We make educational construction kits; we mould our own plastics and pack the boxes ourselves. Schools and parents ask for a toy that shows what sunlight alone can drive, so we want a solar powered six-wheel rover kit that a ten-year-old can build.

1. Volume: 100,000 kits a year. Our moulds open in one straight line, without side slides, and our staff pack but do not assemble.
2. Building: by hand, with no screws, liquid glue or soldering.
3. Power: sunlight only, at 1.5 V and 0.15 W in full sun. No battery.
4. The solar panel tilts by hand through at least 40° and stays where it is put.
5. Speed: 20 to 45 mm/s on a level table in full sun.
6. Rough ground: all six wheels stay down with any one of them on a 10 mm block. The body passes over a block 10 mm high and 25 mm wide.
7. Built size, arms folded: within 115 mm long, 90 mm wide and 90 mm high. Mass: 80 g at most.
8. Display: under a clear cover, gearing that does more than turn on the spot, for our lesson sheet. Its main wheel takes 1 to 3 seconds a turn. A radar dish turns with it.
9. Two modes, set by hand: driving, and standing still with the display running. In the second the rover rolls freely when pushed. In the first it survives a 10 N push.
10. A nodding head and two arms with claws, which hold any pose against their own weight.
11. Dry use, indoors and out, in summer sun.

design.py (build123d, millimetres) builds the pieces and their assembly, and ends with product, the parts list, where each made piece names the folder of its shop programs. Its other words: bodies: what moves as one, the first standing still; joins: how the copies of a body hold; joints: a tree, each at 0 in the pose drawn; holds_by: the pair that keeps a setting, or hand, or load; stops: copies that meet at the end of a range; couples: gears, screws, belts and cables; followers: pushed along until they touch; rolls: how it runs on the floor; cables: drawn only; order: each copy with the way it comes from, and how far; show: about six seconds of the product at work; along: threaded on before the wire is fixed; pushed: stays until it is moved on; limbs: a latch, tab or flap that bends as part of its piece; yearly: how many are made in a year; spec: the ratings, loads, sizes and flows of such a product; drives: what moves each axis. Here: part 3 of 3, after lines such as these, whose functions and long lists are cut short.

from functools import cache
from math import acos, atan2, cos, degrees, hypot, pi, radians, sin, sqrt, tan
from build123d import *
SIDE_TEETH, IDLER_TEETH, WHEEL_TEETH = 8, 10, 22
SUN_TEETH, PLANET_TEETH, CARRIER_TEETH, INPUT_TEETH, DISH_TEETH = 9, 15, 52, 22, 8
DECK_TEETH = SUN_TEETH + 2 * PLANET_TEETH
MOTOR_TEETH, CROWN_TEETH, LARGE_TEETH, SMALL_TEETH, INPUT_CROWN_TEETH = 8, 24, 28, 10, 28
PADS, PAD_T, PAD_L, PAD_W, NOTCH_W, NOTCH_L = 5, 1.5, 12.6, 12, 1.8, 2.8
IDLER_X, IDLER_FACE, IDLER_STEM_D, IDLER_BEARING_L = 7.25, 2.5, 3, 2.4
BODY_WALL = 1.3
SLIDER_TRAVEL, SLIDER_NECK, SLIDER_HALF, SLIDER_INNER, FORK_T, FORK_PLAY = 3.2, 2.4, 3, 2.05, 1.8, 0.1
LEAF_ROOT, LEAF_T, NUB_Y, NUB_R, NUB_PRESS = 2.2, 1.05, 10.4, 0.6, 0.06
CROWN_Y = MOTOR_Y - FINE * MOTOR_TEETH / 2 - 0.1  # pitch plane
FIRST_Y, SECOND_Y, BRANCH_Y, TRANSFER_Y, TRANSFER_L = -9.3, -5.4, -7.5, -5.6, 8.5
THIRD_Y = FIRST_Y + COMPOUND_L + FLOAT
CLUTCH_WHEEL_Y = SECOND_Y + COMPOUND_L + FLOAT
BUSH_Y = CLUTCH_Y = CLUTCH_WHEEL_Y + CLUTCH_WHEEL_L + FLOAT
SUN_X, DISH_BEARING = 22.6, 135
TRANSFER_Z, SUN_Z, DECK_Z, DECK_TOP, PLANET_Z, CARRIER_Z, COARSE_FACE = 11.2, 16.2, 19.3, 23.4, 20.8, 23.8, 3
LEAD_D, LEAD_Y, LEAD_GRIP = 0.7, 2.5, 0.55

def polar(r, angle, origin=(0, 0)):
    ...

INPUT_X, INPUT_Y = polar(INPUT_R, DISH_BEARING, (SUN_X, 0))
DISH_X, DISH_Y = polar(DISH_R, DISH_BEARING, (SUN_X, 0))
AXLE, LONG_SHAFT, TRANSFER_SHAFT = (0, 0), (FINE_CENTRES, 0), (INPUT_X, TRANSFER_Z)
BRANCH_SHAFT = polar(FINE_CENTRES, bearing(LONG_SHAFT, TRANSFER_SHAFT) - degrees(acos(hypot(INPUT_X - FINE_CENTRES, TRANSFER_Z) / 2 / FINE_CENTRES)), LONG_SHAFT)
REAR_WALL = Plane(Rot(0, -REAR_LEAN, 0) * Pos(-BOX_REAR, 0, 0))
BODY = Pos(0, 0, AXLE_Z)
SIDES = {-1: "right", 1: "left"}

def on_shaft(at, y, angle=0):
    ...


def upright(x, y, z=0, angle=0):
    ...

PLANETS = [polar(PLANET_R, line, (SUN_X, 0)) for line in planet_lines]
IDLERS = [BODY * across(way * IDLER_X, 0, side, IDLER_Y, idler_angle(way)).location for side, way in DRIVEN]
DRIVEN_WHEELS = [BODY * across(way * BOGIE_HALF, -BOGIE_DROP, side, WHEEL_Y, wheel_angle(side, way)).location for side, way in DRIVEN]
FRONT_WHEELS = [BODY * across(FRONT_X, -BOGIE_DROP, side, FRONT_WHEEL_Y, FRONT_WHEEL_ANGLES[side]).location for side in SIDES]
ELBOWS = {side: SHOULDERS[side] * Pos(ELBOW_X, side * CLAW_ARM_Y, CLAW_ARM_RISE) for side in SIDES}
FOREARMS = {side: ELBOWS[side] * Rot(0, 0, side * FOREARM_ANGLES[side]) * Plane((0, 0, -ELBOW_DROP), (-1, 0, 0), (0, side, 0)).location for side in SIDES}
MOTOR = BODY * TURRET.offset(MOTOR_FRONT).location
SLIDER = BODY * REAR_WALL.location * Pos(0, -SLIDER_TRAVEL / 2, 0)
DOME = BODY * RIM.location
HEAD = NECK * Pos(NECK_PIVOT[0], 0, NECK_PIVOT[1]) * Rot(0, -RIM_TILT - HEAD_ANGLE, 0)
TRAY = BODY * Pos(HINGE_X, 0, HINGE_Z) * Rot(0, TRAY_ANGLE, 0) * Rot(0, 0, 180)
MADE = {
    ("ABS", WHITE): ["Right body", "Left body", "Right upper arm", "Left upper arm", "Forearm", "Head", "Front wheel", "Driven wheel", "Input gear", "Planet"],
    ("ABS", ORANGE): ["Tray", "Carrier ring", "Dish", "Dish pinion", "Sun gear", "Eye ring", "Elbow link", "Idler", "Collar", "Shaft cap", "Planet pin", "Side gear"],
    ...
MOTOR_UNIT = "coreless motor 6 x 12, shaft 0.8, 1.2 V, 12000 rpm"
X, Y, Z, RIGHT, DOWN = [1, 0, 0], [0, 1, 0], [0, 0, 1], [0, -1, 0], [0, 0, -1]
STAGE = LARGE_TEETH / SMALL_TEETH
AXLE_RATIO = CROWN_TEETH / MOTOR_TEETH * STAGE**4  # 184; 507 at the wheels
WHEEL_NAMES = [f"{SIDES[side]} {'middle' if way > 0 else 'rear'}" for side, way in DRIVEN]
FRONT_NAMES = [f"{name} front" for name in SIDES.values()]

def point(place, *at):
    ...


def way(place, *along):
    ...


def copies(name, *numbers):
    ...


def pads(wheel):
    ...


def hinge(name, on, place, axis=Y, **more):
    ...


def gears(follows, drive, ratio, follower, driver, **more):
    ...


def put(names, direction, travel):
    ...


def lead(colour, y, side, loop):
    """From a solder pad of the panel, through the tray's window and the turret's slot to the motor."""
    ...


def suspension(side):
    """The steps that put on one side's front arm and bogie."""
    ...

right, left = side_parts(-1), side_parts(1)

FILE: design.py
WHEELS = [*zip(copies("Driven wheel", 1, 2, 3, 4), DRIVEN_WHEELS), *zip(copies("Front wheel", 1, 2), FRONT_WHEELS)]
OUTWARD = {-1: RIGHT, 1: Y}

product = {
    "name": "Solar six-wheel rover kit (toy robot)",
    "yearly": 100000,
    "pieces": {
        **{name: {"folder": name.lower().replace(" ", "_"), "material": material, "finish": finish} for (material, finish), names in MADE.items() for name in names},
        "Short shaft": {"bought": "ISO2338 2x16"},
        "Motor can": {"bought": MOTOR_UNIT, "material": "steel, nickel plated", "finish": "nickel", "grams": 1.3},
        "Motor shaft": {"bought": MOTOR_UNIT, "material": "stainless steel", "finish": "steel", "grams": 0.06},
        "Solar panel": {"bought": "small solar panel 1.5 V 0.15 W, 37 x 30 x 2.3, epoxy", "material": "fibreglass and epoxy", "finish": "#15161c plastic", "grams": 3.8},
    },

    "bodies": {
        # The deck's pins and the motor's can are shut in between the two halves, whose ribs grip the can.
        "body": ["Right body-1", "Left body-1", "Deck-1", "Collar-5", "Dome-1", "Neck-1", "Motor can-1", "Long shaft-1", *copies("Medium shaft", 1, 2)],
        "axle": ["Hex axle-1", "Bush-1", *copies("Side gear", 1, 2)],
        "clutch": ["Clutch disc-1"], "clutch wheel": ["Clutch wheel-1"], "mode slider": ["Slider-1"],
        "motor": ["Motor shaft-1", "Motor pinion-1"], "crown gear": ["Crown gear-1"],
        "first gear": ["Compound gear-1"], "second gear": ["Compound gear-2"], "third gear": ["Compound gear-3"], "branch gear": ["Compound gear-4"],
        "transfer gear": ["Transfer gear-1"], "input gear": ["Input gear-1"], "sun": ["Sun gear-1"],
        "carrier": ["Carrier ring-1", "Spoked wheel-1", "Short shaft-1", "Shaft cap-1", *copies("Planet pin", 1, 2, 3)],
        **{f"planet {n}": [f"Planet-{n}"] for n in (1, 2, 3)},
        "dish": ["Dish pinion-1", "Dish-1"], "head": ["Head-1", *copies("Eye ring", 1, 2)], "panel": ["Tray-1", "Solar panel-1", *copies("Tape", 1, 2)],
        **right[0], **left[0],
        **{f"{name} idler": [f"Idler-{k + 1}", f"Collar-{k + 1}"] for k, name in enumerate(WHEEL_NAMES)},
        **{f"{name} wheel": [f"Driven wheel-{k + 1}", *pads(k)] for k, name in enumerate(WHEEL_NAMES)},
    },
    "joins": [
        ["Left body-1", "Right body-1", "press"], ["Left body-1", "Right body-1", "snap"], ["Dome-1", "Right body-1", "press"], ["Dome-1", "Left body-1", "press"], ["Neck-1", "Dome-1", "snap"],
        ["Motor pinion-1", "Motor shaft-1", "press"],
        *[[shaft, "Right body-1", "press"] for shaft in ("Long shaft-1", *copies("Medium shaft", 1, 2))],
        *[[name, "Hex axle-1", "press"] for name in copies("Side gear", 1, 2)],
        *[[name, "Carrier ring-1", "press"] for name in ("Spoked wheel-1", *copies("Planet pin", 1, 2, 3))],
        ["Short shaft-1", "Spoked wheel-1", "press"], ["Shaft cap-1", "Short shaft-1", "press"], ["Dish-1", "Dish pinion-1", "press"],
        *[[ring, "Head-1", "press"] for ring in copies("Eye ring", 1, 2)], ["Head-1", "Neck-1", "snap"],
        *[[tape, other, "glue"] for tape in copies("Tape", 1, 2) for other in ("Tray-1", "Solar panel-1")],
        *[[f"Collar-{n}", f"Idler-{n}", "press"] for n in (1, 2, 3, 4)], ["Collar-5", "Deck-1", "press"],
        *[[f"Driven wheel-{k + 1}", f"Bogie-{k // 2 + 1}", "snap"] for k in range(4)],
        *[[pad, wheel, "glue"] for k, (wheel, place) in enumerate(WHEELS) for pad in pads(k)],
        *right[3], *left[3],
    ],
    "joints": [
        hinge("axle", "body", on_shaft(AXLE, 0)),
        {"name": "mode slider", "type": "slide", "on": "body", "moves": "mode slider", "at": point(BODY * REAR_WALL.location), "axis": Y, "range": [0, SLIDER_TRAVEL], "holds_by": ["Slider-1", "Right body-1"]},
        {"name": "clutch", "type": "slide", "on": "axle", "moves": "clutch", "at": point(on_shaft(AXLE, CLUTCH_Y)), "axis": Y, "range": [0, SLIDER_TRAVEL]},
        hinge("clutch wheel", "body", on_shaft(AXLE, CLUTCH_WHEEL_Y)),
        hinge("third gear", "body", on_shaft(LONG_SHAFT, THIRD_Y)), hinge("second gear", "body", on_shaft(AXLE, SECOND_Y)), hinge("first gear", "body", on_shaft(LONG_SHAFT, FIRST_Y)),
        hinge("crown gear", "body", on_shaft(AXLE, CROWN_Y)), hinge("motor", "body", MOTOR, way(MOTOR, 0, 0, 1)),
        hinge("branch gear", "body", on_shaft(BRANCH_SHAFT, BRANCH_Y)), hinge("transfer gear", "body", on_shaft(TRANSFER_SHAFT, TRANSFER_Y)),
        hinge("input gear", "body", upright(INPUT_X, INPUT_Y, SUN_Z), Z), hinge("sun", "body", upright(SUN_X, 0, PLANET_Z), Z), hinge("carrier", "body", upright(SUN_X, 0, CARRIER_Z), Z),
        *[hinge(f"planet {k + 1}", "carrier", upright(*at, PLANET_Z), Z) for k, at in enumerate(PLANETS)],
        hinge("dish", "body", upright(DISH_X, DISH_Y, CARRIER_Z), Z),
        hinge("head", "body", HEAD, range=[-18, 105], holds_by=["Head-1", "Neck-1"]),
        hinge("panel", "body", TRAY, range=[-45, 2], holds_by=["Tray-1", "Right body-1"]),
        *right[1], *left[1],
        *[hinge(f"{name} idler", f"{name.split()[0]} bogie", place * Pos(0, 0, IDLER_FACE / 2)) for name, place in zip(WHEEL_NAMES, IDLERS)],
        *[hinge(f"{name} wheel", f"{name.split()[0]} bogie", place) for name, place in zip(WHEEL_NAMES, DRIVEN_WHEELS)],
    ],
    "stops": [
        {"joint": "mode slider", "at": 0, "between": ["Slider-1", "Right body-1"]}, {"joint": "mode slider", "at": SLIDER_TRAVEL, "between": ["Slider-1", "Left body-1"]},
        *right[2], *left[2],
    ],
    "couples": [
        # The motor drives the axle; the train is listed from the axle backward
        # The dogs couple only with the slider to the right. To the left the axle runs free and the motor turns the display alone
        gears("clutch wheel", "axle", 1, "Clutch wheel-1", "Clutch disc-1"),
        gears("third gear", "clutch wheel", -STAGE, "Compound gear-3", "Clutch wheel-1"),
        gears("second gear", "third gear", -STAGE, "Compound gear-2", "Compound gear-3"),
        gears("first gear", "second gear", -STAGE, "Compound gear-1", "Compound gear-2"),
        gears("crown gear", "first gear", -STAGE, "Crown gear-1", "Compound gear-1"),
        gears("motor", "crown gear", CROWN_TEETH / MOTOR_TEETH, "Motor pinion-1", "Crown gear-1"),
        gears("branch gear", "first gear", -1 / STAGE, "Compound gear-4", "Compound gear-1"),
        gears("transfer gear", "branch gear", -1 / STAGE, "Transfer gear-1", "Compound gear-4"),
        gears("input gear", "transfer gear", SMALL_TEETH / INPUT_CROWN_TEETH, "Input gear-1", "Transfer gear-1"),
        gears("sun", "input gear", -INPUT_TEETH / SUN_TEETH, "Sun gear-1", "Input gear-1"),
        gears("carrier", "sun", SUN_TEETH / (SUN_TEETH + DECK_TEETH), "Planet-1", "Sun gear-1", planet=True),
        *[gears(f"planet {n}", "carrier", -DECK_TEETH / PLANET_TEETH, f"Planet-{n}", "Deck-1", planet=True) for n in (1, 2, 3)],
        gears("dish", "carrier", -CARRIER_TEETH / DISH_TEETH, "Dish pinion-1", "Carrier ring-1"),
        *[gears(f"{name} idler", "axle", -SIDE_TEETH / IDLER_TEETH, f"Idler-{k + 1}", f"Side gear-{k // 2 + 1}") for k, name in enumerate(WHEEL_NAMES)],
        *[gears(f"{name} wheel", f"{name} idler", -IDLER_TEETH / WHEEL_TEETH, f"Driven wheel-{k + 1}", f"Idler-{k + 1}") for k, name in enumerate(WHEEL_NAMES)],
    ],
    # The detent's nub rides on the wall's inside; it climbs a long ramp and drops behind the ridge as the dogs go home.
    "limbs": [{"name": "detent", "of": "Slider-1", "box": [[BODY_WALL - 0.1, -NUB_Y - NUB_R - 0.1, -SLIDER_HALF - 0.1], [BODY_WALL + 2, -LEAF_ROOT - 0.1, SLIDER_HALF + 0.1]],
               "at": point(SLIDER, SLIDER_INNER + LEAF_T / 2, -LEAF_ROOT - 0.1, 0), "axis": way(SLIDER, 0, 0, 1), "range": [0, 4.5]}],
    "followers": [{"joint": "detent", "between": ["detent", "Right body-1"], "toward": -1}, {"joint": "clutch", "between": ["Clutch disc-1", "Slider-1"], "pushed": True}],
    "rolls": {"along": X, "wheels": [[f"{name} wheel", *pads(k)] for k, name in enumerate(WHEEL_NAMES + FRONT_NAMES)], "driven_by": "right rear wheel"},
    # An estimated 100 mA from the panel gives 0.07 mN m at the motor, and 0.09 at a stall; five stages pass on half of it. The speed is that without load.
    "drives": [{"joint": "axle", "by": ["Motor can-1", "Motor shaft-1"], "rated": 0.006, "peak": 0.008, "speed": round(12000 * 6 / AXLE_RATIO)}],
    # One rail: the panel, 1.5 V and 100 mA in full sun, feeds the motor by the red (plus) and the black lead. There is no switch, board or sensor.
    "cables": [
        lead("red plastic", LEAD_Y, 1, [([-34.5, -8.5, 55], [-0.3, -0.7, -0.7]), ([-28.5, -28, 42], [1, -0.2, 0]), ([-18.5, -23, 46], [0.7, 0.7, 0.3]), ([-12, -14, 48.5], [0.4, 1, 0.15])]),
        lead("black plastic", -LEAD_Y, -1, [([-37, 5.5, 50.5], [-0.2, -0.2, -1]), ([-38, -8, 37.5], [0.2, -1, -0.1]), ([-34, -14.5, 41], [0.7, -0.2, 0.6]), ([-24, -12, 45], [1, 0.45, 0.05])]),
    ],
    "order": [
        put("Right body-1", Y, 30),
        put(["Long shaft-1", *copies("Medium shaft", 1, 2)], Y, 50),
        *suspension(-1),
        # The axle goes in with one side gear pressed home on it; the other is later pressed home against that one.
        {"group": "axle", "steps": [put("Side gear-1", Z, 20), put("Hex axle-1", Y, 15)]},
        put("@axle", RIGHT, 50),
        put("Crown gear-1", Y, 40),
        {"group": "motor", "steps": [put(["Motor can-1", "Motor shaft-1"], Z, 20), put("Motor pinion-1", way(MOTOR, 0, 0, -1), 8)]},
        # The motor comes wired to the panel: it is passed through the tray's window before the panel is taped down
        {"group": "panel", "steps": [put("Tray-1", Z, 20), put(copies("Tape", 1, 2), way(TRAY, 0, 0, 1), 10), put("Solar panel-1", way(TRAY, 0, 0, 1), 10)]},
        put("@motor", Y, 30),
        *[put(name, Y, 40) for name in ("Compound gear-1", "Compound gear-4", "Transfer gear-1", "Compound gear-2", "Compound gear-3", "Clutch wheel-1", "Bush-1")],
        {"group": "clutch", "steps": [put("Clutch disc-1", Z, 20), put("Slider-1", way(REAR_WALL.location, -1, 0, 0), 10)]},
        put("@clutch", Y, 30),
        {"group": "carrier", "steps": [put("Carrier ring-1", Z, 10), put(copies("Planet", 1, 2, 3), DOWN, 10), put(copies("Planet pin", 1, 2, 3), DOWN, 10), put("Spoked wheel-1", Z, 12), put("Short shaft-1", DOWN, 20)]},
        {"group": "display", "steps": [put("Deck-1", Z, 20), put(["Sun gear-1", "Dish pinion-1"], Z, 15), put("@carrier", Z, 20), put(["Shaft cap-1", "Input gear-1"], DOWN, 12), put("Collar-5", DOWN, 10)]},
        put("@display", Y, 55),
        put("@panel", Y, 50),
        put("Left body-1", Y, 50),
        *suspension(1),
        put("Side gear-2", Y, 25),
        *[step for k, (wheel, place) in enumerate(WHEELS) for step in (
            {"group": f"wheel {k + 1}", "steps": [put(wheel, Z, 20), *[put(pad, way(place, *polar(1, 360 * j / PADS), 0), 6) for j, pad in enumerate(pads(k))]]},
            put(f"@wheel {k + 1}", way(place, 0, 0, 1), 20))],
        {"group": "dome", "steps": [put("Dome-1", Z, 20), put("Neck-1", way(DOME, 0, 0, 1), 10)]},
        put("@dome", way(DOME, 0, 0, 1), 25),
        put("Dish-1", Z, 20),
        {"group": "head", "steps": [put("Head-1", Z, 20), put(copies("Eye ring", 1, 2), way(HEAD, 1, 0, 0), 8)]},
        put("@head", way(DOME, 0, 0, 1), 12),
        *[step for n, (side, name) in enumerate(SIDES.items(), 1) for step in (
            {"group": f"{name} arm", "steps": [put(f"{name.title()} upper arm-1", Z, 20), put(f"Elbow link-{n}", way(ELBOWS[side], 0, 0, -1), 8), put(f"Forearm-{n}", way(FOREARMS[side], 0, 0, 1), 10)]},
            put(f"@{name} arm", OUTWARD[side], 20))],
    ],
    "show": [
        {"move": {"right elbow": 90, "left elbow": 80, "right shoulder": -25, "left shoulder": -20, "panel": -20, "head": 12}, "seconds": 1},
        {"move": {"right elbow": 170, "left elbow": 150, "right shoulder": -50, "left shoulder": -40, "right swivel": 40, "left swivel": 40, "head": -8}, "seconds": 1.2},
        {"move": {"axle": 1080}, "seconds": 3.5, "steady": True},
        {"move": {"mode slider": SLIDER_TRAVEL}, "seconds": 0.5},
    ],
    "spec": {"grams": 65, "volts": 1.5, "watts": 0.15, "use": "toy"},
}
